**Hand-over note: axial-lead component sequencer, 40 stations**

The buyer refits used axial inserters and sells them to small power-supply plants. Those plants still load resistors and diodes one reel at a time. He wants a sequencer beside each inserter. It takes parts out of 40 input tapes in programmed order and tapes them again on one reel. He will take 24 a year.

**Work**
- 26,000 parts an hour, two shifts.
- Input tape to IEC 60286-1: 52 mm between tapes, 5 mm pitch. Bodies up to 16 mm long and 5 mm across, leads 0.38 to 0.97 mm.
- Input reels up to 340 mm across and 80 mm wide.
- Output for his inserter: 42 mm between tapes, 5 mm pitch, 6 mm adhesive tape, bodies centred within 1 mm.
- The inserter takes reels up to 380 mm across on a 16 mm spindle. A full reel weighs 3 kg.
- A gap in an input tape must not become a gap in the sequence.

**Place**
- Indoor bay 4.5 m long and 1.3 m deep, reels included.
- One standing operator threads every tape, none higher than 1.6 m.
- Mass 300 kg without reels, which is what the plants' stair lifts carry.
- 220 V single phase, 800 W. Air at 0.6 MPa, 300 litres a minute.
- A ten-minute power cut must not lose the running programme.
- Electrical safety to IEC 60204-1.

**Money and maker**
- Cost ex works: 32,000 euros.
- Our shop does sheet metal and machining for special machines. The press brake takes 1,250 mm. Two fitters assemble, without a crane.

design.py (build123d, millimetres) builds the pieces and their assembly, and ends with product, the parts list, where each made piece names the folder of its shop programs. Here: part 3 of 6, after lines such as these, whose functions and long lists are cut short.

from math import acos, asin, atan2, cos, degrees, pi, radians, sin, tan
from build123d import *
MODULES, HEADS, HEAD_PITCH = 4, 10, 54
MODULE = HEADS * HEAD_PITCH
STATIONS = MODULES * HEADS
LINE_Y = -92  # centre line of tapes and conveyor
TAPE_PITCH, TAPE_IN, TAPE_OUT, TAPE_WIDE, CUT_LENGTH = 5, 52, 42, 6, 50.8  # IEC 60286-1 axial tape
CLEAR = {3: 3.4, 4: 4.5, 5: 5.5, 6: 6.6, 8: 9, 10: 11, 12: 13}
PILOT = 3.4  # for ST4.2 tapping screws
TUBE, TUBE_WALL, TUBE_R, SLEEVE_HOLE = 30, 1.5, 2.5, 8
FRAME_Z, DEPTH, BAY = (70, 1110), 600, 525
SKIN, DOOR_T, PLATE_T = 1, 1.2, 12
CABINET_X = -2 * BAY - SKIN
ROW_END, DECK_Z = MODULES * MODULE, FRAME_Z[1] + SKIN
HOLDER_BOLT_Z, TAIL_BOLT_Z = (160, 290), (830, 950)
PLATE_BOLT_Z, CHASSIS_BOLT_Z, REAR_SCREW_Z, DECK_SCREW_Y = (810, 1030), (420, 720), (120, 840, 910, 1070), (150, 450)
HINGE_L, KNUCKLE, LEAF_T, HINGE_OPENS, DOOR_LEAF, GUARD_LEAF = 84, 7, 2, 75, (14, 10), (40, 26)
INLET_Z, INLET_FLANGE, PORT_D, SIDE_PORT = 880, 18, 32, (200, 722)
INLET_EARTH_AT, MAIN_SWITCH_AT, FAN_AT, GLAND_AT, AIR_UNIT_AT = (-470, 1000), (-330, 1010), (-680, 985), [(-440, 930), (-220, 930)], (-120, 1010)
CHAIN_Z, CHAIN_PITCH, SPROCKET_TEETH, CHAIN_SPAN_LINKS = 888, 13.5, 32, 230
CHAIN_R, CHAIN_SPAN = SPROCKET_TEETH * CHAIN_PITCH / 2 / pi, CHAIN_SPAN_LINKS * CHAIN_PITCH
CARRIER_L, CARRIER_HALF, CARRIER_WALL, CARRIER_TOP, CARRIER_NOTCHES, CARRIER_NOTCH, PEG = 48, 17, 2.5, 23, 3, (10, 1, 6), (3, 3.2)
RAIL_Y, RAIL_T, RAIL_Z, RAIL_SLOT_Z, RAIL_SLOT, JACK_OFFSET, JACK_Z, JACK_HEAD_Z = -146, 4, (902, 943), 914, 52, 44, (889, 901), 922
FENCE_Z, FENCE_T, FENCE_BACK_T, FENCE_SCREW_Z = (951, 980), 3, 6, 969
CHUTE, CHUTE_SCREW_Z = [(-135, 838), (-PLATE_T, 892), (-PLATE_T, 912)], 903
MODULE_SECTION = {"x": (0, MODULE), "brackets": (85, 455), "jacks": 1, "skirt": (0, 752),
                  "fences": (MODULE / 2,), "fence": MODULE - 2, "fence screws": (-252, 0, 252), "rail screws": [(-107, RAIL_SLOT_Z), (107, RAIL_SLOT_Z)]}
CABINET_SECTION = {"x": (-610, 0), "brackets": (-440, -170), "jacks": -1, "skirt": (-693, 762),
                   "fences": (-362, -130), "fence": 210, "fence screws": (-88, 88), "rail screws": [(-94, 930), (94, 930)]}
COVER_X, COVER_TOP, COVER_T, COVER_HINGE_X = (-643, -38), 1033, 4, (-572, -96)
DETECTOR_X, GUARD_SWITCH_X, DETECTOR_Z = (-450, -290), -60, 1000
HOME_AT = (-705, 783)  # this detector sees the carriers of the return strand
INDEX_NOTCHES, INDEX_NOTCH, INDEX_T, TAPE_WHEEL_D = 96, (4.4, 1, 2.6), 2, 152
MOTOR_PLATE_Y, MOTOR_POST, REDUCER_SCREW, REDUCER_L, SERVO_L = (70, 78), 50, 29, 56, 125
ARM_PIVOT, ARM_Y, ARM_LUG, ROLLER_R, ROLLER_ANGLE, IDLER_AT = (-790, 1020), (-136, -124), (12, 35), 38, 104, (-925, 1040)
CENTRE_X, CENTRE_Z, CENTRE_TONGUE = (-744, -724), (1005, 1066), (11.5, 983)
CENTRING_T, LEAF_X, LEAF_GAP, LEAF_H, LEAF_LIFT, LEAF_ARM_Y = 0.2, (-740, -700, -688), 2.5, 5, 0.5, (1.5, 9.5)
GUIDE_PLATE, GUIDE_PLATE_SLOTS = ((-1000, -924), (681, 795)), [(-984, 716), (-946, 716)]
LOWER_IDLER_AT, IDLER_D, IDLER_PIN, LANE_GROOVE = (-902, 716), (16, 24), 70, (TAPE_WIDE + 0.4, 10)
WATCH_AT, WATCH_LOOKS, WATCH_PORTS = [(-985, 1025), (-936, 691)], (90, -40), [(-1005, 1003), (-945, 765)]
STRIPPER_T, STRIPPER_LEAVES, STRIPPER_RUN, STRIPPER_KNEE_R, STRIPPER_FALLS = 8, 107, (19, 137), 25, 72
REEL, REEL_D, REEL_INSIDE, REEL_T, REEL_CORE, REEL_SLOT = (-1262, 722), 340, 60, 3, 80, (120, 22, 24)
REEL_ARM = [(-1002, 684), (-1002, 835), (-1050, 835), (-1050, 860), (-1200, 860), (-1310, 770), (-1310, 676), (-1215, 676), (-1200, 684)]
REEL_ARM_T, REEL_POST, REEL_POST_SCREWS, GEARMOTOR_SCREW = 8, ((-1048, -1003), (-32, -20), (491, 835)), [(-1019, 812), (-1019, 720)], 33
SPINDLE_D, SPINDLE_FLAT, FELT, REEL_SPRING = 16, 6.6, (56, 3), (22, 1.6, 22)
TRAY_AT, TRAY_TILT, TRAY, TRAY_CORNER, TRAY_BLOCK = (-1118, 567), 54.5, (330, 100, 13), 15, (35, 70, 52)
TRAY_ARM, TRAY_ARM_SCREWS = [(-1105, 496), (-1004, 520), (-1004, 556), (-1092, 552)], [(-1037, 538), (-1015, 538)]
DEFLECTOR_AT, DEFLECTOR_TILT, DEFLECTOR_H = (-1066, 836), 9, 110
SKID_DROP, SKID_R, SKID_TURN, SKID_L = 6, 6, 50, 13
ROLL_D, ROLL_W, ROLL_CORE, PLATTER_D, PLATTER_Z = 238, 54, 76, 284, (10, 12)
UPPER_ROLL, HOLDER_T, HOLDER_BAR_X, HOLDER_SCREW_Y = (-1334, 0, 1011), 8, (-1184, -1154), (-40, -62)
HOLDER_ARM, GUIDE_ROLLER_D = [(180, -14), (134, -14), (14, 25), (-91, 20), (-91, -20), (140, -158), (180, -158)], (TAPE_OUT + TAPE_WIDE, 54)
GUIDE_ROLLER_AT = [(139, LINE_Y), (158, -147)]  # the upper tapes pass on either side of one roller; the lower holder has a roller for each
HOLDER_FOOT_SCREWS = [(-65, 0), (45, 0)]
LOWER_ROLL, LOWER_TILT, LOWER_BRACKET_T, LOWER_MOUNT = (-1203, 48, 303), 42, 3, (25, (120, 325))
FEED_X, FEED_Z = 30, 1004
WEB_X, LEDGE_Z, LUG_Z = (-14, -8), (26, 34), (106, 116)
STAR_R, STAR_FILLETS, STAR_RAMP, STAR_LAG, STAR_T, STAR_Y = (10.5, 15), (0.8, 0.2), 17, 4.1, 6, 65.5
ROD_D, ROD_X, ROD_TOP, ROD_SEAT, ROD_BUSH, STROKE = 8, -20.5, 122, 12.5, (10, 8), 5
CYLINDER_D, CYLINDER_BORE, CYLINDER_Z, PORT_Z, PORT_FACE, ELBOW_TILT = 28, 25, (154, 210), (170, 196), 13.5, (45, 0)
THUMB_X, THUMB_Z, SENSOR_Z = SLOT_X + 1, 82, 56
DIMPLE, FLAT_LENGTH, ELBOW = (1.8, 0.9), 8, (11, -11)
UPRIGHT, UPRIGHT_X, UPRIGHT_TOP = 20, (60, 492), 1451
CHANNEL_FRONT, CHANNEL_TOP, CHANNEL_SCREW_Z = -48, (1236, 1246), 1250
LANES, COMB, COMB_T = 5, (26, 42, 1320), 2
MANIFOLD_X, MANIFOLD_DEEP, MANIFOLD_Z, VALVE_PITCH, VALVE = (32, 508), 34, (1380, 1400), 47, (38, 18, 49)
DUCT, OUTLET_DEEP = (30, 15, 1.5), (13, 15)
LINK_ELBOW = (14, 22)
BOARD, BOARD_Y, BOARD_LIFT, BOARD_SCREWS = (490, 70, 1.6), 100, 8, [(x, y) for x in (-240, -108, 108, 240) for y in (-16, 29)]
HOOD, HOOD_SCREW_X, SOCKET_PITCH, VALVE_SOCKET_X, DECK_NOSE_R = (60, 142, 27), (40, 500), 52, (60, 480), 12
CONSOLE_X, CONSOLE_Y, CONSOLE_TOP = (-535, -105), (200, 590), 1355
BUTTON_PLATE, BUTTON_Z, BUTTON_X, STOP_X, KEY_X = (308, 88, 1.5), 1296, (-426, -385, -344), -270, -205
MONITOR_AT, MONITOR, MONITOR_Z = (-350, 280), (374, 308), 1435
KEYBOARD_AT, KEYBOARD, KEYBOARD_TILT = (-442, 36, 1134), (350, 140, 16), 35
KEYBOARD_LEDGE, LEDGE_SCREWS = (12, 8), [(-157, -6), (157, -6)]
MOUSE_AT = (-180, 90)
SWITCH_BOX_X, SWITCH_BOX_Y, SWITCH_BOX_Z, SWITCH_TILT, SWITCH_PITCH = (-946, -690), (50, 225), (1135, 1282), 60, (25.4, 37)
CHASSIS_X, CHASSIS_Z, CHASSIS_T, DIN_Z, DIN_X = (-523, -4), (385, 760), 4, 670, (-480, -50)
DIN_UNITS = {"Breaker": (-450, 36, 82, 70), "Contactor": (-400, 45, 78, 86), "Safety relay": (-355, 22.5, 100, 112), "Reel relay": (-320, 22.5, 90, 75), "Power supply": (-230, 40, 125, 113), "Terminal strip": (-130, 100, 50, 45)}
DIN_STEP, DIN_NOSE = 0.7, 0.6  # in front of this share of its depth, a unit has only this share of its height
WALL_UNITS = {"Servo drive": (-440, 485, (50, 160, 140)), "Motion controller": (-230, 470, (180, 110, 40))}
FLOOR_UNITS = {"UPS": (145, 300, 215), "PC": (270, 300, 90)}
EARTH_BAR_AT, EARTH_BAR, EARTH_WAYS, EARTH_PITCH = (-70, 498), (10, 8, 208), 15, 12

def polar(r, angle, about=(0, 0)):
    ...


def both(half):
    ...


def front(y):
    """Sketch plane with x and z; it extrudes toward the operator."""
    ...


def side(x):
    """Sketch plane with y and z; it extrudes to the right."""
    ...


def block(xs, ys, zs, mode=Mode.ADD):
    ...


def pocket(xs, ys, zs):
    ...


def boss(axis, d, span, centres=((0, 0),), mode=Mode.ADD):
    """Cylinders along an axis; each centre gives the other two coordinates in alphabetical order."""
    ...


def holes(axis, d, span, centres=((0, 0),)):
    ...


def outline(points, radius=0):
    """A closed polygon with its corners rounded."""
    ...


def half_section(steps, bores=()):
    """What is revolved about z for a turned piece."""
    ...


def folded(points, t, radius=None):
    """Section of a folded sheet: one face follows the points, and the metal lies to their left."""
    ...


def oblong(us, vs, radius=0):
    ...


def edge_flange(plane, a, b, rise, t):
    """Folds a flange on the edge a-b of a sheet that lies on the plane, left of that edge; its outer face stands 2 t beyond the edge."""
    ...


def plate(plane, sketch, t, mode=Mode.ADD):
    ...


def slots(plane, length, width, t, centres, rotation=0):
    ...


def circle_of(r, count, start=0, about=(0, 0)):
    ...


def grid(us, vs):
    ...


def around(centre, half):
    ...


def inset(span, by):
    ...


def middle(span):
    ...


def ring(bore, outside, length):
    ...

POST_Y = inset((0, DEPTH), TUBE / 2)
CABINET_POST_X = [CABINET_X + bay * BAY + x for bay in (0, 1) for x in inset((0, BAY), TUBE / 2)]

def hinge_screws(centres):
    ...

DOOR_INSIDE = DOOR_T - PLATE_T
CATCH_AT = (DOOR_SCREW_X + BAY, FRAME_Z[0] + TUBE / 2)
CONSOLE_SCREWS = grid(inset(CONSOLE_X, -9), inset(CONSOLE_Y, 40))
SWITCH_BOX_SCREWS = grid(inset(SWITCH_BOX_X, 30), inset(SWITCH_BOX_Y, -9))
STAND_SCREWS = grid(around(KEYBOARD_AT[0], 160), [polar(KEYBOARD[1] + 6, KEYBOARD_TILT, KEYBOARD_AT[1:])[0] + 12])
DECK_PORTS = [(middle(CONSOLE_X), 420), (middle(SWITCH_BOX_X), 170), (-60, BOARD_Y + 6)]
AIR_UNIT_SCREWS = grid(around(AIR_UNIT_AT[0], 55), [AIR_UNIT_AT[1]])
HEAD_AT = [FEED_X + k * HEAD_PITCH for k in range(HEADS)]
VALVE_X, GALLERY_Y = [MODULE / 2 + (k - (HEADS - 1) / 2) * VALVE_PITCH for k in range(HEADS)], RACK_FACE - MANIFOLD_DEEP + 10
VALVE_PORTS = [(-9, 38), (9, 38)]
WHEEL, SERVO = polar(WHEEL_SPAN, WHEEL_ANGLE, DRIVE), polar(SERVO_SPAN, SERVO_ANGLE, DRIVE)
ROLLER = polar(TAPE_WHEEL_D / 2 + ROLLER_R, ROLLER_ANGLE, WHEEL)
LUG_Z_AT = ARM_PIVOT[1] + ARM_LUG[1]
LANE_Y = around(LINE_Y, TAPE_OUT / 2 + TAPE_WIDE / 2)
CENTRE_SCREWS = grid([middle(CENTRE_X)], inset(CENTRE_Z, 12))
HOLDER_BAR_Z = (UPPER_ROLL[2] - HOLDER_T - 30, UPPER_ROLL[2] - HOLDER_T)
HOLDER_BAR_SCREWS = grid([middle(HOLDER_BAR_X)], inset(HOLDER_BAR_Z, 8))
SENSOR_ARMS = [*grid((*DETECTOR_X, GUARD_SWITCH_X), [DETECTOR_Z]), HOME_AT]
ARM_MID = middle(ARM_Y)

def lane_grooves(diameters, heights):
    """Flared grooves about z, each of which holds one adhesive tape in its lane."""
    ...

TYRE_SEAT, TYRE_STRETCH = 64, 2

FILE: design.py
def make_roller_tyre():
    return ring(TYRE_SEAT - TYRE_STRETCH, 2 * ROLLER_R + 0.3, TAPE_WIDE)


LEAF_SCREWS = grid(both(middle(LEAF_ARM_Y)), around(CENTRE_TONGUE[1] + 11, 4))


def make_centring_block():
    (half, tip), (low, high), nose = CENTRE_TONGUE, CENTRE_Z, ARM_Y[0] - 4
    with BuildPart() as part:
        plate(side(CENTRE_X[0]), outline([(-PLATE_T, low), (-PLATE_T, high), (nose, high), (nose, low), (LINE_Y - half, low), (LINE_Y - half, tip), (LINE_Y + half, tip), (LINE_Y + half, low)]), CENTRE_X[1] - CENTRE_X[0])
        holes("y", 6, around(-PLATE_T, 19), CENTRE_SCREWS)
        holes("x", 3, around(CENTRE_X[1], 10), [(LINE_Y + y, z) for y, z in LEAF_SCREWS])
        holes("x", 5, CENTRE_X, [(ARM_MID, LUG_Z_AT)])
    return part.part


def make_rear_leaf():
    """The two blades close in on a part's body and centre it. Each hangs from a level spring arm, so that it rides on the leads and reaches the thinnest diode."""
    t, (tip, knee, heel), (half, arm), (inner, outer) = CENTRING_T, LEAF_X, CENTRE_TONGUE, LEAF_ARM_Y
    bottom, riser = CHAIN_Z + CHAIN_R + CARRIER_TOP - CARRIER_NOTCH[2] + LEAF_LIFT, knee + 3
    with BuildPart() as part:
        plate(Plane.XY.offset(bottom), folded([(tip, LEAF_GAP / 2), (knee, half), (riser, half)], t, 5 * t), LEAF_H)
        plate(side(riser), folded([(inner, arm), (half, arm), (half, bottom)], t, 5 * t), heel - riser)
        plate(front(outer), folded([(CENTRE_X[1], CENTRE_Z[0] - 2), (CENTRE_X[1], arm), (riser, arm)], t, 5 * t), outer - inner)
        plate(front(half + t), outline([(riser, bottom), (heel, bottom), (heel, bottom + 2.5)]), t, Mode.SUBTRACT)
        slots(side(CENTRE_X[1]), CLEAR[3] + 1.6, CLEAR[3], t, LEAF_SCREWS[2:], 90)
    return part.part


def make_front_leaf():
    with BuildPart() as part:
        add(make_rear_leaf())
        mirror(about=Plane.XZ, mode=Mode.REPLACE)
    return part.part


def make_sensor_plate():
    with BuildPart() as part:
        plate(front(-PLATE_T), oblong(*GUIDE_PLATE, 3), RAIL_T)
        slots(front(-PLATE_T), 22, CLEAR[5], RAIL_T, GUIDE_PLATE_SLOTS)
        holes("y", 12, (-PLATE_T - RAIL_T, 0), WATCH_PORTS[1:])
        holes("y", CLEAR[5], (-PLATE_T - RAIL_T, 0), WATCH_AT[1:])
    return part.part


def sensor_arm(seat, ys):
    with BuildPart() as part:
        block(both(8), (ys[0] - 9, seat), both(6))
        holes("z", 6, both(6), grid([0], ys))
        holes("y", 5, around(seat, 17))
    return part.part


def make_sensor_arm():
    return sensor_arm(-PLATE_T, [LINE_Y])


def make_watch_arm():
    """Holds a detector close to each of two adhesive tapes."""
    return sensor_arm(-PLATE_T - RAIL_T, LANE_Y)


COVER_SCREWS = grid(hinge_screws(COVER_HINGE_X), [-PLATE_T - KNUCKLE / 2 - GUARD_LEAF[1]])


def make_guard_cover():
    nose = RAIL_Y - COVER_T
    with BuildPart() as part:
        plate(side(COVER_X[0]), folded([(-PLATE_T - KNUCKLE - 1, COVER_TOP), (nose, COVER_TOP), (nose, FENCE_Z[1])], COVER_T), COVER_X[1] - COVER_X[0])
        holes("z", CLEAR[3], around(COVER_TOP, COVER_T), COVER_SCREWS)
    return part.part


# ---------------------------------------------------------------- take-up reel, tape tray and roll holders

REEL_ARM_FACE = -PLATE_T - REEL_ARM_T
GEARMOTOR_SCREWS = grid(both(GEARMOTOR_SCREW), both(GEARMOTOR_SCREW))
DEFLECTOR_PLACE = Pos(DEFLECTOR_AT[0], REEL_ARM_FACE, DEFLECTOR_AT[1]) * Rot(0, DEFLECTOR_TILT, 0)
DEFLECTOR_SCREWS = [(-14, 8), (-30, 8)]
REEL_HALF = REEL_INSIDE / 2 + REEL_T
DISC_FACE = -REEL_HALF - FELT[1]
NUT_FACE = DISC_FACE - 4 - REEL_SPRING[2]
SPINDLE_FLAT_Z = (NUT_FACE + 6, DISC_FACE + 2)
SPINDLE_END, SPINDLE_SCREW = REEL_ARM_FACE - LINE_Y - 4, REEL_ARM_FACE - LINE_Y - 14


def make_reel_arm():
    through = (REEL_ARM_FACE, -PLATE_T)
    with BuildPart() as part:
        plate(front(-PLATE_T), outline(REEL_ARM, 4), REEL_ARM_T)
        holes("y", 26.3, through, [REEL])
        holes("y", CLEAR[5], through, [(REEL[0] + x, REEL[1] + z) for x, z in GEARMOTOR_SCREWS])
        holes("y", CLEAR[6], through, REEL_POST_SCREWS)
        with Locations(DEFLECTOR_PLACE):
            holes("y", 4, (0, REEL_ARM_T), DEFLECTOR_SCREWS)
    return part.part


def make_reel_post():
    with BuildPart() as part:
        block(*REEL_POST)
        holes("y", CLEAR[6], REEL_POST[1], REEL_POST_SCREWS)
        holes("y", 6, REEL_POST[1], TRAY_ARM_SCREWS)
    return part.part


def gearmotor():
    with BuildPart() as part:
        plate(Plane.XY, oblong(both(40), both(40), 6), 52)
        boss("z", 79, (52, 128))
        boss("z", 26, (-3, 0))
        holes("z", 10.06, (-3, 12))
        holes("z", 40.2, (12, 22.1))
        holes("z", 5, (0, 14), GEARMOTOR_SCREWS)
    return part.part


def gearmotor_shaft():
    with BuildPart() as part:
        revolve(half_section([(9.98, -32, 12.05), (40, 12.05, 22.05)]), Axis.Z)
        pocket((4, 6), both(5), (-32, -12))
    return part.part


def make_reel_spindle():
    with BuildPart() as part:
        revolve(half_section([(12, NUT_FACE - 14, NUT_FACE + 8), (SPINDLE_D - 0.2, NUT_FACE + 8, -DISC_FACE), (FELT[0], -DISC_FACE, 5 - DISC_FACE), (26, 5 - DISC_FACE, SPINDLE_END)]), Axis.Z)
        holes("z", 10, (SPINDLE_END - 24, SPINDLE_END))
        holes("x", 5, (0, 14), [(0, SPINDLE_SCREW)])
        pocket((SPINDLE_FLAT, SPINDLE_D), both(SPINDLE_D), SPINDLE_FLAT_Z)
    return part.part


def make_reel_flange():
    r, width, arc = REEL_SLOT
    with BuildPart() as part:
        with BuildSketch():
            Circle(REEL_D / 2)
            Circle(SPINDLE_D / 2 + 0.05, mode=Mode.SUBTRACT)
            for angle in range(30, 360, 60):
                SlotArc(Edge.make_three_point_arc(*[polar(r, angle + a) for a in (-arc / 2, 0, arc / 2)]), width, mode=Mode.SUBTRACT)
        extrude(amount=REEL_T)
    return part.part


def make_reel_core():
    return ring(REEL_CORE - 10, REEL_CORE, REEL_INSIDE)


def make_felt_washer():
    return ring(SPINDLE_D, *FELT)


def make_drag_washer():
    return ring(12.6, 40, FELT[1])


def make_pressure_disc():
    """The spindle's flat drives it, so that the slipping reel cannot turn the nut."""
    with BuildPart() as part:
        add(ring(SPINDLE_D + 0.1, FELT[0], 4))
        block((SPINDLE_FLAT + 0.2, SPINDLE_D), both(SPINDLE_D / 2), (0, 4))
    return part.part


def make_reel_spring():
    outer, wire, fitted = REEL_SPRING
    return ring(outer - 2 * wire, outer, fitted)


def make_reel_nut():
    with BuildPart() as part:
        revolve(half_section([(40, -12, 0)], [(12, -12, 0)]), Axis.Z)
    return part.part


def make_deflector():
    """The two tapes run under its curved skids to the reel; the parts pass free between them."""
    lane = around(LINE_Y - REEL_ARM_FACE, REEL_INSIDE / 2)
    with BuildPart() as part:
        plate(Plane.XY, folded([(0, lane[0]), (0, 0), (-38, 0)], 2), DEFLECTOR_H)
        plate(front(lane[1]), folded([polar(SKID_L, 270 - SKID_TURN, (0, -SKID_DROP)), (0, -SKID_DROP), (0, 0)], 2, SKID_R), REEL_INSIDE)
        pocket((-40, 2), (lane[1], 2), (26, DEFLECTOR_H))
        pocket(both(20), around(middle(lane), TAPE_OUT / 2 - 1), both(26))
        holes("y", CLEAR[4], both(3), DEFLECTOR_SCREWS)
    return part.part


TRAY_PLACE = Pos(TRAY_AT[0], LINE_Y, TRAY_AT[1]) * Rot(0, -TRAY_TILT, 0)
TRAY_PIVOT, TRAY_SCREWS = polar(TRAY_BLOCK[2], TRAY_TILT - 90, TRAY_AT), grid([0], both(TRAY[1] / 2 - 12))


def make_tape_tray():
    """Catches the tape while a reel is changed; its lower corners are cut back, so that the lower roll lifts past them."""
    long, wide, lip = TRAY
    with BuildPart() as part:
        plate(side(-long / 2), folded([(-wide / 2, lip), (-wide / 2, 0), (wide / 2, 0), (wide / 2, lip)], DOOR_T), long)
        with BuildSketch():
            add(outline([(-long / 2, wide / 2 - 3 - TRAY_CORNER), (TRAY_CORNER - long / 2, wide / 2 - 3), (TRAY_CORNER - long / 2, wide), (-long / 2, wide)]))
            mirror(about=Plane.XZ)
        extrude(amount=lip, dir=(0, 0, 1), mode=Mode.SUBTRACT)
        holes("z", CLEAR[4], (0, DOOR_T), TRAY_SCREWS)
    return part.part


def make_tray_block():
    wide, drop, pivot = TRAY_BLOCK
    with BuildPart() as part:
        block(both(wide / 2), both(TRAY[1] / 2), (-drop, 0))
        holes("z", 4, (-13, 0), TRAY_SCREWS)
        holes("y", 8, around(TRAY[1] / 2, 22), [(0, -pivot)])
    return part.part


TRAY_ARM_Y = (LINE_Y + TRAY[1] / 2, REEL_POST[1][0])


def make_tray_arm():
    with BuildPart() as part:
        plate(front(TRAY_ARM_Y[1]), outline(TRAY_ARM, 4), TRAY_ARM_Y[1] - TRAY_ARM_Y[0])
        holes("y", CLEAR[6], TRAY_ARM_Y, TRAY_ARM_SCREWS)
        holes("y", CLEAR[8], TRAY_ARM_Y, [TRAY_PIVOT])
    return part.part


HOLDER_SCREWS = grid([middle(HOLDER_BAR_X)], HOLDER_SCREW_Y)


def make_holder_bar():
    with BuildPart() as part:
        block(HOLDER_BAR_X, (HOLDER_ARM[-1][1], -PLATE_T), HOLDER_BAR_Z)
        holes("y", 6, around(-PLATE_T, 19), HOLDER_BAR_SCREWS)
        holes("z", 6, around(HOLDER_BAR_Z[1], 18), HOLDER_SCREWS)
    return part.part


def make_holder_arm():
    with BuildPart() as part:
        plate(Plane.XY.offset(-HOLDER_T), outline(HOLDER_ARM, 5), HOLDER_T)
        holes("z", 10, both(HOLDER_T), [(0, 0), *GUIDE_ROLLER_AT])
        holes("z", 6, both(HOLDER_T), HOLDER_FOOT_SCREWS)
        holes("z", CLEAR[6], both(HOLDER_T), [(x - UPPER_ROLL[0], y) for x, y in HOLDER_SCREWS])
    return part.part


ROLL_PIN, ROLLER_PIN, PLATTER_SCREWS = 60, 50, circle_of(29, 3)
TAPE_HEIGHTS = around(PLATTER_Z[1] + ROLL_W / 2, ROLL_W / 4)


def make_roll_hub():
    top = PLATTER_Z[1] + ROLL_W + 14
    with BuildPart() as part:
        revolve(half_section([(40, FELT[1], PLATTER_Z[1]), (ROLL_CORE - 0.3, PLATTER_Z[1], top)], [(12.1, FELT[1], ROLL_PIN - 0.1), (22, ROLL_PIN - 0.1, top)]), Axis.Z)
        holes("z", PILOT, (PLATTER_Z[1], PLATTER_Z[1] + 14), PLATTER_SCREWS)
    return part.part


def make_platter():
    with BuildPart() as part:
        boss("z", PLATTER_D, PLATTER_Z)
        holes("z", 40.3, PLATTER_Z)
        holes("z", CLEAR[4], PLATTER_Z, PLATTER_SCREWS)
    return part.part


def guide_roller_blank():
    with BuildPart() as part:
        revolve(half_section([(22, 0, 2), (46, 2, 15), (GUIDE_ROLLER_D[1], 15, 61)], [(12.1, 0, ROLLER_PIN - 0.2), (22, ROLLER_PIN - 0.2, 61)]), Axis.Z)
    return part.part


def make_guide_roller():
    with BuildPart() as part:
        add(guide_roller_blank())
        lane_grooves(GUIDE_ROLLER_D, TAPE_HEIGHTS)
    return part.part


LOWER_PLACE = Pos(LOWER_ROLL) * Rot(0, -LOWER_TILT, 0)
MOUNT_FACE = CABINET_X - SKIN - LOWER_MOUNT[0]


def make_lower_bracket():
    t, face, (low, high) = LOWER_BRACKET_T, front(-6), LOWER_MOUNT[1]
    under = polar(HOLDER_T + 2 * t, LOWER_TILT - 90, LOWER_ROLL[::2])
    upper, lower, right = polar(112, LOWER_TILT, under), polar(-115, LOWER_TILT, under), MOUNT_FACE - 2 * t
    with BuildPart() as part:
        plate(face, outline([(right, low), (right, high + 16), upper, lower, (-1200, low)]), t)
        edge_flange(face, upper, lower, -80, t)
        edge_flange(face, (right, low), (right, high), -38, t)
        holes("x", CLEAR[6], around(MOUNT_FACE, t), grid([POST_Y[0]], HOLDER_BOLT_Z))
        with Locations(LOWER_PLACE):
            holes("z", 26, both(HOLDER_T + t))
            holes("z", CLEAR[6], both(HOLDER_T + t), HOLDER_FOOT_SCREWS)
    return part.part


def make_lower_mount():
    wide, zs = LOWER_MOUNT
    with BuildPart() as part:
        block((MOUNT_FACE, MOUNT_FACE + wide), around(POST_Y[0], 10), zs)
        pocket((MOUNT_FACE + wide / 2, MOUNT_FACE + wide), both(TUBE), inset(HOLDER_BOLT_Z, 20))
        holes("x", CLEAR[6], around(MOUNT_FACE, wide), grid([POST_Y[0]], HOLDER_BOLT_Z))
    return part.part


# ---------------------------------------------------------------- console and electrics

BUTTON_SCREWS = grid(around(middle(CONSOLE_X), BUTTON_PLATE[0] / 2 - 8), [BUTTON_Z])
BUTTON_FACE = CONSOLE_Y[0] - BUTTON_PLATE[2]
MONITOR_PORT, KEYBOARD_PORT = (MONITOR_AT[0], 480), (KEYBOARD_AT[0] + 130, DECK_Z + 40)


def make_console_shell():
    near, far = CONSOLE_Y
    with BuildPart() as part:
        plate(side(CONSOLE_X[0]), folded([(far, DECK_Z), (far, CONSOLE_TOP), (near, CONSOLE_TOP), (near, DECK_Z)], DOOR_T), CONSOLE_X[1] - CONSOLE_X[0])
        pocket(around(middle(CONSOLE_X), BUTTON_PLATE[0] / 2 - 16), around(near, 2), around(BUTTON_Z, 30))
        holes("y", PILOT, around(near, 2), BUTTON_SCREWS)
        holes("y", PORT_D, around(near, 2), [KEYBOARD_PORT])
        holes("z", PORT_D, around(CONSOLE_TOP, 2), [MONITOR_PORT])
    return part.part


def make_console_side():
    half, foot = (CONSOLE_Y[1] - CONSOLE_Y[0]) / 2 - DOOR_T, DECK_Z + 2 * DOOR_T
    with BuildPart() as part:
        with BuildSketch(side(-DOOR_T)) as wall:
            add(oblong(both(half), (foot, CONSOLE_TOP - DOOR_T)))
            fillet(wall.vertices().group_by(Axis.Y)[-1], 1.5)
        extrude(amount=DOOR_T)
        edge_flange(side(-DOOR_T), (-half, foot), (half, foot), 18, DOOR_T)
        holes("z", CLEAR[4], around(DECK_Z, 2), [(x - CONSOLE_X[1], y - middle(CONSOLE_Y)) for x, y in CONSOLE_SCREWS[2:]])
    return part.part


def make_button_plate():
    """Holes of 16 and 22 mm to IEC 60947-5-1."""
    (wide, high, t), through = BUTTON_PLATE, (BUTTON_FACE, CONSOLE_Y[0])
    with BuildPart() as part:
        plate(front(CONSOLE_Y[0]), oblong(around(middle(CONSOLE_X), wide / 2), around(BUTTON_Z, high / 2), 3), t)
        holes("y", CLEAR[4], through, BUTTON_SCREWS)
        holes("y", 16.2, through, grid((*BUTTON_X, KEY_X), [BUTTON_Z]))
        holes("y", 22.3, through, [(STOP_X, BUTTON_Z)])
    return part.part

def square_button():
    with BuildPart() as part:
        plate(Plane.XY, oblong(both(13), both(9), 1.5), 8)
        boss("z", 16, (-32, 0))
    return part.part


def rotary_switch(d, bezel):
    with BuildPart() as part:
        boss("z", d, (-36, 0))
        boss("z", bezel, (0, 7))
        block(both(bezel / 10), both(bezel * 0.4), (7, 24))
    return part.part


def stop_button():
    with BuildPart() as part:
        boss("z", 22, (-44, 0))
        boss("z", 29, (0, 14))
        boss("z", 40, (14, 27))
        fillet(part.edges().sort_by(Axis.Z)[-1], 8)
    return part.part


def monitor_case():
    wide, high = MONITOR
    with BuildPart() as part:
        plate(front(24), oblong(both(wide / 2), (0, high), 5), 24)
        plate(front(50), oblong(both(wide / 2 - 50), (35, high - 45), 20), 26)
        pocket(both(wide / 2 - 17), (0, 5), (19, high - 17))
        boss("y", 7, (-1, 0), grid(range(120, 170, 14), [9]))
    return part.part


def monitor_screen():
    with BuildPart() as part:
        block(both(MONITOR[0] / 2 - 17), (3, 5), (19, MONITOR[1] - 17))
    return part.part


def monitor_neck():
    with BuildPart() as part:
        block(both(30), (50, 72), (CONSOLE_TOP + 10 - MONITOR_Z, 170))
    return part.part


def monitor_foot():
    with BuildPart() as part:
        plate(Plane.XY.offset(CONSOLE_TOP - MONITOR_Z), oblong(both(132), (-50, 125), 30), 10)
    return part.part


KEYBOARD_PLACE = Pos(KEYBOARD_AT) * Rot(KEYBOARD_TILT, 0, 0)
STAND_HALF = KEYBOARD[0] / 2 + 12


def make_keyboard_stand():
    crest, toe = [polar(run, KEYBOARD_TILT, KEYBOARD_AT[1:]) for run in (KEYBOARD[1] + 6, -KEYBOARD_LEDGE[0] - 6)]
    with BuildPart() as part:
        plate(side(KEYBOARD_AT[0] - STAND_HALF), folded([(crest[0] + 20, DECK_Z + 2), (crest[0], DECK_Z + 2), crest, toe, (toe[0], DECK_Z)], 2), 2 * STAND_HALF)
        holes("z", CLEAR[4], around(DECK_Z, 3), STAND_SCREWS)
        with Locations(KEYBOARD_PLACE):
            holes("z", CLEAR[4], both(3), LEDGE_SCREWS)
    return part.part


def make_keyboard_ledge():
    with BuildPart() as part:
        block(both(STAND_HALF), (-KEYBOARD_LEDGE[0], 0), (0, KEYBOARD_LEDGE[1]))
        holes("z", CLEAR[4], (0, KEYBOARD_LEDGE[1]), LEDGE_SCREWS)
    return part.part


def keyboard():
    wide, deep, t = KEYBOARD
    with BuildPart() as part:
        plate(Plane.XY, oblong(both(wide / 2), (0, deep), 22), t - 4)
        chamfer(part.edges().group_by(Axis.Z)[0], 2.5)
        with Locations((0, deep / 2, t - 2)), GridLocations(21, 21, 15, 5):
            Box(17, 17, 4)
    return part.part


def mouse():
    with BuildPart() as part:
        with BuildSketch():
            SlotOverall(110, 62, rotation=90)
        extrude(amount=36)
        fillet(part.edges().group_by(Axis.Z)[-1], 24)
    return part.part


SWITCH_RISE = SWITCH_BOX_Z[1] - SWITCH_BOX_Z[0]
SWITCH_CREST = SWITCH_BOX_Y[0] + SWITCH_RISE / tan(radians(SWITCH_TILT))
SWITCH_BOX = [(SWITCH_BOX_Y[0], DECK_Z), (SWITCH_BOX_Y[0], SWITCH_BOX_Z[0]), (SWITCH_CREST, SWITCH_BOX_Z[1]), (SWITCH_BOX_Y[1], SWITCH_BOX_Z[1]), (SWITCH_BOX_Y[1], DECK_Z)]
SWITCH_FACE = Pos(middle(SWITCH_BOX_X), middle((SWITCH_BOX_Y[0], SWITCH_CREST)), middle(SWITCH_BOX_Z)) * Rot(SWITCH_TILT, 0, 0) * Pos(0, 0, SKIN)
SWITCH_AT = [((k - (HEADS - 1) / 2) * SWITCH_PITCH[0], ((MODULES - 1) / 2 - row) * SWITCH_PITCH[1]) for row in range(MODULES) for k in range(HEADS)]


def make_switch_box():
    with BuildPart() as part:
        plate(side(SWITCH_BOX_X[0]), folded([(SWITCH_BOX_Y[0] - 16, DECK_Z), *SWITCH_BOX, (SWITCH_BOX_Y[1] + 16, DECK_Z)], SKIN), SWITCH_BOX_X[1] - SWITCH_BOX_X[0])
        holes("z", CLEAR[4], around(DECK_Z, 2), SWITCH_BOX_SCREWS)
        with Locations(SWITCH_FACE):
            holes("z", 10.3, both(2), SWITCH_AT)
    return part.part


def station_switch():
    with BuildPart() as part:
        block(both(3), both(0.3), (-19, -14))
        boss("z", 10, (-14, 0))
        boss("z", 13, (0, 2))
        boss("z", 8, (2, 7))
    return part.part


def make_switch_box_side():
    with BuildPart() as part:
        plate(side(0), outline(SWITCH_BOX, 1.5), SKIN)
    return part.part


CHASSIS_FACE = DEPTH - TUBE - CHASSIS_T
DIN_SCREWS = grid(inset(DIN_X, 6), [DIN_Z])
WALL_SCREWS = [(x, z + way * (size[1] / 2 + 10)) for x, z, size in WALL_UNITS.values() for way in both(1)]
EARTH_BAR_SCREWS = grid(EARTH_BAR_AT[:1], around(EARTH_BAR_AT[1], EARTH_BAR[2] / 2 - 7))
EARTH_WAY_Z = [(k - (EARTH_WAYS - 1) / 2) * EARTH_PITCH for k in range(EARTH_WAYS)]


def make_power_chassis():
    through = around(CHASSIS_FACE, CHASSIS_T)
    with BuildPart() as part:
        plate(front(DEPTH - TUBE), oblong(CHASSIS_X, CHASSIS_Z, 3), CHASSIS_T)
        holes("y", CLEAR[6], through, grid(CABINET_POST_X[2:], CHASSIS_BOLT_Z))
        holes("y", 4, through, DIN_SCREWS + WALL_SCREWS)
        holes("y", CLEAR[4], through, EARTH_BAR_SCREWS)
    return part.part


def earth_bar():
    """One screw terminal for each protective conductor, IEC 60204-1."""
    wide, t, long = EARTH_BAR
    with BuildPart() as part:
        block(both(wide / 2), (-t, 0), both(long / 2))
        boss("y", 7, (-t - 3, 0), grid([0], EARTH_WAY_Z))
        holes("y", CLEAR[4], (-t, 0), [(0, z - EARTH_BAR_AT[1]) for _, z in EARTH_BAR_SCREWS])
    return part.part


def din_rail():
    """EN 60715 top hat rail, 35 x 7.5."""
    with BuildPart() as part:
        block(DIN_X, (-7.5, 0), both(13.5))
        block(DIN_X, (-7.5, -6.5), both(17.5))
        pocket(DIN_X, (-7.5, -1), both(12.5))
        holes("y", CLEAR[4], (-1, 0), grid(inset(DIN_X, 6), [0]))
    return part.part


def din_unit(name):
    x, wide, high, deep = DIN_UNITS[name]
    xs = around(x, wide / 2)
    with BuildPart() as part:
        block(xs, (-deep * DIN_STEP, -3), both(high / 2))
        block(xs, (-deep, -3), both(high * DIN_NOSE / 2))
        pocket(xs, (-7.5, -6.4), both(17.6))
        pocket(xs, (-7.5, 0), both(15.5))
    return part.part


def boxed_unit(size):
    """A cased unit that stands on z = 0, with a fixing ear at each end."""
    wide, long, high = size
    with BuildPart() as part:
        plate(Plane.XY, oblong(both(wide / 2), both(long / 2), 4), high)
        block(both(wide / 2 - 5), both(long / 2 + 18), (0, 2))
        holes("z", CLEAR[4], (0, 2), grid([0], both(long / 2 + 10)))
    return part.part


def fan():
    with BuildPart() as part:
        plate(Plane.XY, oblong(both(60), both(60), 6), 25)
        holes("z", 114, (0, 25))
        boss("z", 44, (0, 25))
        block(both(58), both(3), (0, 3))
        block(both(3), both(58), (0, 3))
        holes("z", PILOT, (0, 25), grid(both(52.5), both(52.5)))
    return part.part


def air_unit():
    """Filter regulator with gauge and dump valve; its inlet is G1/4."""
    with BuildPart() as part:
        block(both(64), (0, 2), both(14))
        block(both(44), (2, 46), both(20))
        boss("z", 36, (-105, 58), [(-22, 24)])
        block((8, 36), (10, 38), (20, 62))
        boss("y", 38, (46, 62), [(-22, 0)])
        holes("x", 13.157, (-44, -33), [(24, 0)])
        holes("y", CLEAR[4], (0, 2), [(x - AIR_UNIT_AT[0], 0) for x, _ in AIR_UNIT_SCREWS])
    return part.part


def gland():
    with BuildPart() as part:
        revolve(half_section([(16, -9, 0), (21, 0, 22)], [(9, -9, 22)]), Axis.Z)
    return part.part


def cable_bush():
    with BuildPart() as part:
        revolve(half_section([(12, -RAIL_T, 0), (14, 0, 1.5)], [(9, -RAIL_T, 1.5)]), Axis.Z)
    return part.part


def grommet():
    with BuildPart() as part:
        revolve(half_section([(PORT_D + 3, -DOOR_T - 2, -DOOR_T), (PORT_D, -DOOR_T, 0), (PORT_D + 6, 0, 2)], [(PORT_D - 6, -DOOR_T - 2, 2)]), Axis.Z)
    return part.part


# ---------------------------------------------------------------- placing

FRONT, REAR, LEFT, RIGHT, DOWN, ABOUT = Rot(90, 0, 0), Rot(-90, 0, 0), Rot(0, -90, 0), Rot(0, 90, 0), Rot(180, 0, 0), Rot(0, 0, 180)


def each(frames, piece, *places):
    return [frame * place * piece for frame in frames for place in places or [Pos()]]


def on_y(y, points, facing=FRONT):
    return [Pos(x, y, z) * facing for x, z in points]


def on_x(x, points, facing=RIGHT):
    return [Pos(x, y, z) * facing for y, z in points]


def on_z(z, points, facing=Pos()):
    return [Pos(x, y, z) * facing for x, y in points]


def lot(name, count, k=0):
    """The names of the k-th set of so many copies."""
    return [f"{name}-{k * count + n + 1}" for n in range(count)]


def nth(k, *names):
    return [f"{name}-{k + 1}" for name in names]


def first(*names):
    return nth(0, *names)


# Each detector looks along its z: two at the parts, the home detector at the carriers, and one at each adhesive tape.
WATCHES = [Pos(x, 0, z) * Rot(0, 90 - looks, 0) for (x, z), looks in zip(WATCH_AT, WATCH_LOOKS)]
DETECTORS = [*on_z(DETECTOR_Z, grid(DETECTOR_X, [LINE_Y]), DOWN), *on_y(LINE_Y, [HOME_AT], Pos()), *[watch * Pos(0, y, 0) for watch in WATCHES for y in LANE_Y]]
GUIDE_ROLLERS = {"upper guide": Pos(UPPER_ROLL) * Pos(GUIDE_ROLLER_AT[0]), "lower guide": LOWER_PLACE * Pos(GUIDE_ROLLER_AT[0]), "front guide": LOWER_PLACE * Pos(GUIDE_ROLLER_AT[1])}


# ---------------------------------------------------------------- hoses, wires and tapes

PLUG_IN, HOSE_GAP, HOSE_Y = 7, 5, (-58, -53)
BUS_X, SOCKET_Y, SOCKET_Z = (MODULE - BOARD[0]) / 2 + PLUG_IN, BOARD_Y - BOARD[1] / 2 + PLUG_IN, FRAME_Z[1] + BOARD_LIFT + BOARD[2] + 3.4
SENSOR_SOCKET_X, BUS_Y = [MODULE / 2 + (k - (HEADS - 1) / 2) * SOCKET_PITCH for k in range(HEADS)], DECK_PORTS[2][1]
FLOOR_Z = FRAME_Z[0] + TUBE + SKIN


def cable(d, finish, *corners):
    """A run that lies still, with its corners rounded."""
    path = [Vector(c) for c in corners]
    through = []
    for k, (a, b) in enumerate(zip(path, path[1:])):
        way, length = (b - a).normalized(), (b - a).length
        trims = [min(5 * d, length / max((k > 0) + (k < len(path) - 2), 1)) * inner for inner in (k > 0, k < len(path) - 2)]
        spots = [trims[0], length - trims[1]] if length - sum(trims) > 1 else [trims[0] if k < len(path) - 2 else length]
        through += [["frame", [round(v, 2) for v in a + way * s], [round(v, 3) for v in way]] for s in spots]
    return {"d": d, "finish": finish, "through": through}


def module_cables(m):
    x0, runs = m * MODULE, []
    for k, (head, vx) in enumerate(zip(HEAD_AT, VALVE_X)):
        hx, vx = x0 + head, x0 + vx
        elbow = hx + ROD_X + PORT_FACE + ELBOW[0]
        # The four air tubes of two heads come down in one bundle, in line with the edges of the lanes, and stay behind the funnel.
        bundle = x0 + UPRIGHT_X[0] + 2 * HEAD_PITCH * (k // 2) + both(HOSE_GAP / 2)[k % 2]
        for (dx, dz), port, tilt, loop in zip(VALVE_PORTS, PORT_Z, ELBOW_TILT, HOSE_Y):
            z, swivel = MANIFOLD_Z[1] + dz, (LINE_Y + STAR_Y, FEED_Z + port)
            ends = [(elbow, *polar(r, 180 - tilt, swivel)) for r in ((swivel[0] - loop) / cos(radians(tilt)), -ELBOW[1])]
            runs.append(cable(4, "white plastic", (vx + dx, GALLERY_Y - VALVE[1] / 2 - 7, z), (vx + dx, loop, z), (bundle, loop, MANIFOLD_Z[0]), (bundle, loop, CHANNEL_SCREW_Z), *ends))
        sx, socket = hx + WEB_X[0] - 4.5, x0 + SENSOR_SOCKET_X[k]
        runs.append(cable(2, "black rubber", (sx, LINE_Y, FEED_Z + SENSOR_Z + 8), (sx, LINE_Y, SOCKET_Z), (sx, LINE_Y + 42, SOCKET_Z), (hx - 4, LINE_Y + 58, SOCKET_Z), (socket, TUBE + 14, SOCKET_Z), (socket, SOCKET_Y, SOCKET_Z)))
        # The valve's two-core lead runs along the duct and down behind the nearer upright.
        lane, top = 4 * (k % LANES - 2), UPRIGHT_TOP + DUCT[1] + 5
        ux, uy, plug = x0 + UPRIGHT_X[k // LANES] + lane, POST_Y[0] + lane, x0 + VALVE_SOCKET_X[k // LANES] + 5 * (k % LANES - 2)
        onward = 20 if ux > vx else -20
        in_duct = [(vx, uy, top), (vx + onward, uy, top - 12), (ux - onward, uy, top - 12), (ux, uy, top)] if abs(ux - vx) > 50 else []
        runs.append(cable(2.5, "white plastic", (vx, GALLERY_Y, MANIFOLD_Z[1] + VALVE[2]), (vx, GALLERY_Y, top), *in_duct, (ux, TUBE + 8, top), (ux, TUBE + 8, SOCKET_Z), (plug, SOCKET_Y, SOCKET_Z)))
    if m:
        half_loop = [(MANIFOLD_X[0] - LINK_ELBOW[0] + out, GALLERY_Y + LINK_ELBOW[1] + back) for out, back in ((0, 0), (0, 35), (12, 70), (12, 125))]
        runs.append(cable(6, "grey plastic", (x0 - BUS_X, BUS_Y, SOCKET_Z), (x0 + BUS_X, BUS_Y, SOCKET_Z)))
        runs.append(cable(8, "white plastic", *[(x0 - way * x, y, middle(MANIFOLD_Z)) for way in (1, -1) for x, y in half_loop[::way]]))
    return runs


def terminal(name, way, dx=0, out=25):
    """Where a cable leaves the top (way 1) or bottom (way -1) of a unit on the chassis."""
    x, z, high = (DIN_UNITS[name][0], DIN_Z, DIN_UNITS[name][2]) if name in DIN_UNITS else (*WALL_UNITS[name][:2], WALL_UNITS[name][2][1])
    if name in DIN_UNITS and out > DIN_UNITS[name][3] * DIN_STEP:
        high *= DIN_NOSE
    return x + dx, CHASSIS_FACE - out, z + way * high / 2


def link(d, finish, a, b, level):
    """Up or down from two terminals to a common level."""
    return cable(d, finish, a, (*a[:2], level), (*b[:2], level), b)


def cabinet_cables():
    black, grey, earth, white = "black rubber", "grey plastic", "#4a9a30 plastic", "white plastic"
    ups_x, pc_x, back = CABINET_X + BAY / 2, CABINET_X + 1.5 * BAY, DEPTH / 2 + FLOOR_UNITS["PC"][1] / 2
    (mains_x, mains_z), (valve_x, valve_z) = GLAND_AT
    switch_y, (console, switches, bus) = DEPTH + 2 - 36, DECK_PORTS

    def rise(d, finish, start, end):
        return cable(d, finish, start, (start[0], end[1], start[2]), (start[0], end[1], CHASSIS_Z[0] - 60), (end[0], end[1], CHASSIS_Z[0] - 20), end)

    def drop(d, finish, start, end, level):
        return cable(d, finish, *start, (*start[-1][:2], level), (*end[:2], level), end)

    def reach(d, finish, start, end):
        return cable(d, finish, *start, (*end[:2], start[-1][2]), end)

    runs = [
        cable(8, black, (mains_x, DEPTH + 190, 5), (mains_x, DEPTH + 80, 5), (mains_x, DEPTH + 80, mains_z), (mains_x, 515, mains_z), (MAIN_SWITCH_AT[0] - 5, 515, MAIN_SWITCH_AT[1]), (MAIN_SWITCH_AT[0] - 5, switch_y, MAIN_SWITCH_AT[1])),
        drop(7, black, [(MAIN_SWITCH_AT[0] + 5, switch_y, MAIN_SWITCH_AT[1]), (MAIN_SWITCH_AT[0] + 5, 490, MAIN_SWITCH_AT[1]), (-520, 490, 880)], terminal("Breaker", -1, -8), 590),
        cable(3, earth, (mains_x + 5, 550, mains_z), (mains_x + 40, 550, mains_z), (mains_x + 40, 550, 870), (-45, 530, 870), (-45, 530, earth_way(-1)[2]), (EARTH_BAR_AT[0], 530, earth_way(-1)[2]), earth_way(-1)),
        cable(4, grey, (MAIN_SWITCH_AT[0], switch_y, MAIN_SWITCH_AT[1] + 8), (MAIN_SWITCH_AT[0], 500, MAIN_SWITCH_AT[1] + 8), (ups_x, 500, MAIN_SWITCH_AT[1] + 8), (ups_x, 500, FLOOR_Z + 190), (ups_x, back, FLOOR_Z + 190)),
        link(3, grey, terminal("Terminal strip", -1, -42), terminal("Servo drive", 1, 16, 30), 586),
        link(6, black, terminal("Breaker", 1, 10), terminal("Contactor", 1, 2), 745),
        link(6, black, terminal("Breaker", 1, 0), terminal("Power supply", 1, -10), 775),
        link(6, black, terminal("Contactor", -1, 0), terminal("Servo drive", 1, 0, 70), 598),
        link(5, black, terminal("Contactor", -1, 14), terminal("Reel relay", -1), 596),
        link(3, grey, terminal("Safety relay", 1, -5, 45), terminal("Contactor", 1, 10, 45), 742),
        link(4, grey, terminal("Safety relay", 1, 5, 45), terminal("Terminal strip", 1, -42), 760),
        link(5, grey, terminal("Power supply", -1, 10), terminal("Terminal strip", -1, -30), 578),
        link(8, grey, terminal("Terminal strip", -1, 20, 18), terminal("Motion controller", 1, 40, 18), 565),
        link(3, grey, terminal("Reel relay", -1, 0, 45), terminal("Motion controller", 1, -60), 570),
        link(6, grey, terminal("Servo drive", -1, 10), terminal("Motion controller", -1, -60), 372),
        drop(7, black, [(ups_x - 30, back, FLOOR_Z + 150), (ups_x - 30, 520, FLOOR_Z + 150)], terminal("Breaker", 1, -10, 40), 790),
        cable(7, black, (ups_x + 30, back, FLOOR_Z + 50), (ups_x + 30, 490, FLOOR_Z + 50), (pc_x - 90, 490, FLOOR_Z + 50), (pc_x - 90, back, FLOOR_Z + 50)),
        rise(6, grey, (pc_x, back, FLOOR_Z + 50), terminal("Motion controller", -1, 30)),
        drop(8, "#d9741c plastic", [(SERVO[0], MOTOR_PLATE_Y[1] + REDUCER_L + 78, SERVO[1] + 42)], terminal("Servo drive", 1, -12, 125), 800),
        drop(6, "#2f7d4a plastic", [(SERVO[0], MOTOR_PLATE_Y[1] + REDUCER_L + SERVO_L - 13, SERVO[1] + 38)], terminal("Servo drive", 1, 10, 108), 775),
        cable(6, black, (REEL[0], 128 - PLATE_T, REEL[1]), (REEL[0], *SIDE_PORT), (CABINET_X + 60, *SIDE_PORT), (CABINET_X + 120, 420, 815), (*terminal("Reel relay", 1, 0, 38)[:2], 815), terminal("Reel relay", 1, 0, 38)),
        *[reach(2, colour, [(FAN_AT[0], y, FAN_AT[1] + pole) for y in (DEPTH - 25, 505)], terminal("Terminal strip", 1, 20 + pole, 38)) for colour, pole in zip(("red plastic", black), both(2))],
        reach(4, grey, [*[(AIR_UNIT_AT[0] + 22, DEPTH + 26, AIR_UNIT_AT[1] + z) for z in (62, 84)], (valve_x, DEPTH + 50, AIR_UNIT_AT[1] + 84), (valve_x, DEPTH + 50, valve_z), (valve_x, 542, valve_z)], terminal("Terminal strip", 1, 34, 38)),
        cable(6, grey, terminal("Motion controller", 1, 80, 34), (*terminal("Motion controller", 1, 80, 34)[:2], 560), (*bus, 560), (*bus, SOCKET_Z + 18), (-22, BUS_Y, SOCKET_Z + 18), (-2, BUS_Y, SOCKET_Z), (BUS_X, BUS_Y, SOCKET_Z)),
        cable(8, white, (AIR_UNIT_AT[0] + 44, DEPTH + 26, AIR_UNIT_AT[1]), (-26, DEPTH + 26, AIR_UNIT_AT[1]), (-26, DEPTH + 26, DECK_Z + 32), (-26, GALLERY_Y, DECK_Z + 12), (-26, GALLERY_Y, middle(MANIFOLD_Z)), (MANIFOLD_X[0] - 16, GALLERY_Y, middle(MANIFOLD_Z))),
        reach(2.5, black, [(CATCH_AT[0], -5, CATCH_AT[1] + 7), (CATCH_AT[0], -5, FLOOR_Z + 12), (CATCH_AT[0], 60, FLOOR_Z + 12), (CABINET_POST_X[2], 130, FLOOR_Z + 40), (CABINET_POST_X[2], 130, 860)], terminal("Terminal strip", 1, -32, 15)),
    ]
    for k, ((x, z), (end, loop)) in enumerate(zip(SENSOR_ARMS, ((7, 22), (7, 22), (-6, -14), (-7, -20)))):
        runs.append(reach(2.5, black, [(x, LINE_Y, z + end), (x, LINE_Y, z + loop), (x - 20, -66, z + loop), (x - 20, -40, z), (x - 20, -5, z), (x - 20, 80, z), (x - 20, 140, max(z, 850))], terminal("Terminal strip", 1, 5 * k - 24)))
    for k, (detector, (x, z), dx) in enumerate(zip(DETECTORS[3:], sorted(2 * WATCH_PORTS), (-2, 2, -2, 2))):
        tail, loop = [(detector * Pos(0, 0, -back)).position for back in (7, 22 - dx)]
        runs.append(reach(2.5, black, [tail, loop, (x + dx, -45, z), (x + dx, -5, z), (x + dx, 300, z), (x + dx, 400, max(z, 840))], terminal("Terminal strip", 1, 5 * k - 24, 36)))
    for k, (x, pole) in enumerate(grid((*BUTTON_X, STOP_X, KEY_X), both(4))):
        tail, port = BUTTON_FACE + {STOP_X: 44, KEY_X: 36}.get(x, 32), polar(10, 15 * k + 205, console)
        runs.append(drop(2, "blue plastic", [(x + pole, tail, BUTTON_Z), (x + pole, tail + 60, BUTTON_Z), (*port, BUTTON_Z)], terminal("Terminal strip", 1, 4 * k - 4), 900))
    down = lambda k, start, x: [*start, *[(*polar(8, 170 - 52 * k, console), z) for z in (start[-1][2], 420)], (x, back + 30, 280), (x, back + 30, FLOOR_Z + 75), (x, back, FLOOR_Z + 75)]
    to_pc = lambda k, start: cable(4, black, *down(k, start, pc_x + 60 + 14 * k))
    mains, video = [[(MONITOR_AT[0] + 12 * dx, MONITOR_AT[1] + y, MONITOR_Z + 60) for y in (50, 110)] + [(MONITOR_PORT[0] + dx, MONITOR_PORT[1], CONSOLE_TOP + z) for z in (50, -110)] for dx in both(5)]
    runs += [cable(6, black, *down(0, mains, ups_x)), to_pc(1, video)]
    port_x, port_z = KEYBOARD_PORT
    lead = (KEYBOARD_PLACE * Pos(port_x - 4 - KEYBOARD_AT[0], KEYBOARD[1], 8)).position
    runs.append(to_pc(2, [lead, lead + (0, 30, 16), (port_x - 4, lead.Y + 36, port_z), (port_x - 4, CONSOLE_Y[0] + 40, port_z)]))
    runs.append(to_pc(3, [(MOUSE_AT[0], MOUSE_AT[1] + 55, DECK_Z + 8), (MOUSE_AT[0], 172, DECK_Z + 8), (port_x + 4, 176, port_z), (port_x + 4, CONSOLE_Y[0] + 40, port_z)]))
    lug = lambda n, dx: (SWITCH_FACE * Pos(SWITCH_AT[n][0] + dx, SWITCH_AT[n][1], -20)).position
    runs += [cable(1.2, "red plastic", lug(row * HEADS, -2), lug(row * HEADS + HEADS - 1, -2)) for row in range(MODULES)]
    runs += [cable(1.2, "blue plastic", lug(k, 2), lug(STATIONS - HEADS + k, 2)) for k in range(HEADS)]
    runs.append(drop(6, grey, [lug(HEADS + 4, 0), (*switches, lug(HEADS + 4, 0).Z - 14)], terminal("Terminal strip", 1, 42), 940))
    return runs


STUD_FLANGE, STUD_L, LOCK_WASHER = 1, 12, 0.6
EARTH_STUDS = [(host, Pos(at) * facing) for host, at, facing in (
    ("Rear post-2", (CABINET_POST_X[1], DEPTH - TUBE, 300), FRONT), ("Rear post-3", (CABINET_POST_X[2], DEPTH - TUBE, 315), FRONT), ("Rear cover-1", (-620, DEPTH, 285), FRONT), ("Rear cover-2", (-620 + BAY, DEPTH, 285), FRONT),
    ("Left door-1", (-616, 0, 540), REAR), ("Side panel-1", (CABINET_X, 420, 330), RIGHT), ("Right door-1", (-350, DOOR_INSIDE, 715), REAR), ("Cabinet deck-1", (-160, 470, FRAME_Z[1]), DOWN),
    ("Console shell-1", (middle(CONSOLE_X), CONSOLE_Y[1] - DOOR_T, DECK_Z + 50), FRONT),
    *[(f"Module post-{2 * m + 2}", ((m + 1) * MODULE - TUBE, POST_Y[0], 645), LEFT) for m in range(MODULES)])]
INLET_EARTH = on_y(DEPTH, [INLET_EARTH_AT])[0]


def weld_stud():
    with BuildPart() as part:
        boss("z", 7.5, (0, STUD_FLANGE))
        boss("z", 6, (0, STUD_L))
    return part.part


def earth_way(k):
    return EARTH_BAR_AT[0], CHASSIS_FACE - EARTH_BAR[1] - 3, EARTH_BAR_AT[1] + EARTH_WAY_Z[k]


def earth_bonds():
    """Each frame, and each door, cover and panel of the cabinet, has its own wire from its stud to its own terminal on the earth bar."""
    runs = []
    for k, (host, place) in enumerate([*EARTH_STUDS, ("Inlet panel-1", INLET_EARTH)]):
        (x, _, z), y = earth_way(k), CHASSIS_FACE - 56 - 5 * k
        end, ahead = [(place * Pos(0, 0, out)).position for out in (STUD_L - 2 * (place is INLET_EARTH), 110)]
        if host == "Console shell-1":
            between = [(x, y, 960), (*DECK_PORTS[0], 960), (*DECK_PORTS[0], end.Z)]
        elif host.startswith("Module"):
            # Through the side panel's port, then along the panel rails and behind the posts.
            m = k - len(EARTH_STUDS) + MODULES
            port, back = polar(5, 90 * m, SIDE_PORT), TUBE + 4 + 5 * m
            between = [(x, *port), (TUBE, *port), (4 * TUBE, back, end.Z), (end.X - 60, back, end.Z), (end.X - 30, end.Y, end.Z)]
        else:
            between = [(x, y, end.Z), (end.X, y, end.Z)] if end.Y > y else [(x, y, ahead.Z), ahead]
        runs.append(cable(3, "#4a9a30 plastic", earth_way(k), (x, y, z), *between, end))
        if host == "Right door-1":
            through = runs[-1]["through"]
            through[-3:] = [["door", *point[1:]] for point in through[-2:]]
    return runs


def adhesive_tapes():
    """Two tapes from each roll over guide rollers and idlers to the nip, and on along the strippers and under the deflector to the reel."""
    runs, (guide, idler, tyre, wheel, core) = [], [d / 2 + 1.2 for d in (GUIDE_ROLLER_D[0], IDLER_D[0], 2 * ROLLER_R, TAPE_WHEEL_D, REEL_CORE)]
    knee = polar(STRIPPER_RUN[1] + 1, STRIPPER_LEAVES + 90, polar(wheel, STRIPPER_LEAVES, WHEEL))
    skid = (DEFLECTOR_PLACE * Pos(1.4, 0, -SKID_DROP - 0.6)).position
    for y, high, upper_angles, lower_angles, lower_at in zip(LANE_Y, TAPE_HEIGHTS[::-1], ((-88, -90), (-58, 106)), ((-98, -100), (-90, -90)), GUIDE_ROLLER_AT[::-1]):
        in_lane = lambda *corners: [(x, y, z) for x, z in corners]
        off_roll = lambda holder, at, leaves, passes: [(holder * Pos(*p, high)).position for p in (polar(ROLL_D / 2 + 1, leaves), polar(guide + 1, passes, at))]
        upper = off_roll(Pos(UPPER_ROLL), GUIDE_ROLLER_AT[0], *upper_angles) + in_lane(polar(idler + 2, 70, IDLER_AT), polar(tyre, 48, ROLLER))
        lower = off_roll(LOWER_PLACE, lower_at, *lower_angles) + in_lane(polar(idler, -36, LOWER_IDLER_AT), polar(wheel, -31, WHEEL))
        finished = in_lane(polar(12, STRIPPER_LEAVES + 90, polar(wheel, STRIPPER_LEAVES, WHEEL)), knee, (skid.X, skid.Z), polar(core, -51, REEL))
        runs += [cable(2, "white plastic", *run) for run in (upper, lower, finished)]
    return runs


# ---------------------------------------------------------------- order of assembly

WAYS = {"right": [1, 0, 0], "left": [-1, 0, 0], "front": [0, -1, 0], "rear": [0, 1, 0], "above": [0, 0, 1], "below": [0, 0, -1]}


def put(copies, way=None, travel=50):
    return {"put": copies, **({"from": WAYS[way] if isinstance(way, str) else list(way), "travel": travel} if way else {})}


def group(name, *steps):
    return {"group": name, "steps": list(steps)}


def normal(place, way=1):
    return [round(way * v, 4) for v in place.z_axis.direction]


def frame_members(k):
    """Front posts, rear posts, long rails, cross rails and pads of the k-th frame; the first two are the cabinet's."""
    kind, n = ("Cabinet", k) if k < 2 else ("Module", k - 2)
    pads = lot("Foot pad", 4, k) if k < 2 else lot("Outrigger pad", 2, n) + lot("Foot pad", 2, k + 2)
    return lot(f"{kind} post", 2, n), lot("Rear post", 2, k), lot(f"{kind} rail", 4, n), lot("Cross rail", 4, k), pads


def frame_welds(k):
    fronts, rears, rails, crosses, pads = frame_members(k)
    return [*[[rail, post, "weld"] for n, rail in enumerate(rails) for post in (fronts, rears)[n // 2]],
            *[[cross, posts[n // 2], "weld"] for n, cross in enumerate(crosses) for posts in (fronts, rears)],
            *[[f"Panel rail-{k - 1}", post, "weld"] for post in fronts if k > 1],
            *[[pad, post, "weld"] for pad, post in zip(pads, fronts + rears[::-1])]]


def stud_steps(numbers):
    return [put(nth(n, name), normal(EARTH_STUDS[n][1])) for name in ("Earth stud", "Earth washer", "Earth nut") for n in numbers]


def frame_steps(k):
    fronts, rears, rails, crosses, pads = frame_members(k)
    steps = [group(f"frame {k + 1}", put(fronts[:1]), put(rails[:2] + nth(k - 2, "Panel rail") * (k > 1), "right"), put(fronts[1:], "right"), put(crosses, "rear"), put(rears, "rear"), put(rails[2:], "rear"), put(pads, "below"),
                   *stud_steps([k if k < 2 else len(EARTH_STUDS) - MODULES + k - 2]), put(lot("Foot nut", 4, k), "below"), put(lot("Levelling foot", 4, k), "below"))]
    steps += [put(["Side panel-2"], "right")] * (k == 2) + [put([f"@frame {k + 1}"], "right" if k else None)]
    return steps + [put(lot("Seam sleeve", 4, 2 * k - 2), "left"), put(lot("Seam sleeve", 4, 2 * k - 1), "right"), put(lot("Seam bolt", 4, k - 1), "left", 80), put(lot("Seam nut", 4, k - 1), "right")] * (k > 0)


DOWELLED_TRACKS = lot("Module track", 2 * MODULES - 2) + lot("Cabinet track", 2)


def track_steps(name, along, up, *lead_guide):
    """An upper track is slid into its lead guide on the bench. Each is brought in beside its place, the upper from above and the lower from below, and pushed along on to the dowels."""
    bench = [put([guide], "left", 2 * MODULE) for guide in lead_guide] + [put(lot("Track dowel", 2, k), "right") for k, track in enumerate(DOWELLED_TRACKS) if track == name]
    way_in = {"path": [[8 * along, 0, 0], [0, 0, 45 * up]]}
    return [group(name.lower(), put([name]), *bench), {"put": [f"@{name.lower()}"], **way_in}] if bench else [{"put": [name], **way_in}]


def section_steps(k):
    kind, n, section, along = ("Module", k, MODULE_SECTION, 1) if k < MODULES else ("Cabinet", 0, CABINET_SECTION, -1)
    slope, jacks, fences = Vector(0, *CHUTE[0]) - Vector(0, *CHUTE[1]), section["jacks"], len(section["fences"])
    upper, lower = lot(f"{kind} track", 2, n)
    fence_screws = lot("Fence screw", 5 * k + fences * (2 + len(section["fence screws"])))[5 * k:]
    return [put(nth(n, f"{kind} skirt") + lot("Track bracket", 2, k), "front"), put(lot("Bracket screw", 4, k), "rear"), put(lot("Skirt screw", 2, k), "front"),
            put(nth(n, f"{kind} chute"), list(slope.normalized()), 160), put(lot("Chute screw", 3, k), "front", 160),
            *track_steps(upper, along, 1, *nth(n, f"{kind} lead guide")), put(lot("Track screw", 2, 2 * k), "above"), *track_steps(lower, along, -1), put(lot("Track screw", 2, 2 * k + 1), "below", 30),
            put(lot("Jack block", 2, k), "front"), put(nth(2 * k, "Jack block screw"), [-jacks, 0, 0]), put(nth(2 * k + 1, "Jack block screw"), [jacks, 0, 0]), put(lot("Jack screw", 2, k), "above"),
            group(f"rail {k + 1}", put(nth(n, f"{kind} front rail")), put(lot(f"{kind} fence carrier", fences, n), "rear"), put(lot(f"{kind} fence", fences, n), "front"), put(fence_screws, "front")),
            put([f"@rail {k + 1}"], "front"), put(lot("Rail screw", 2, k), "front")]
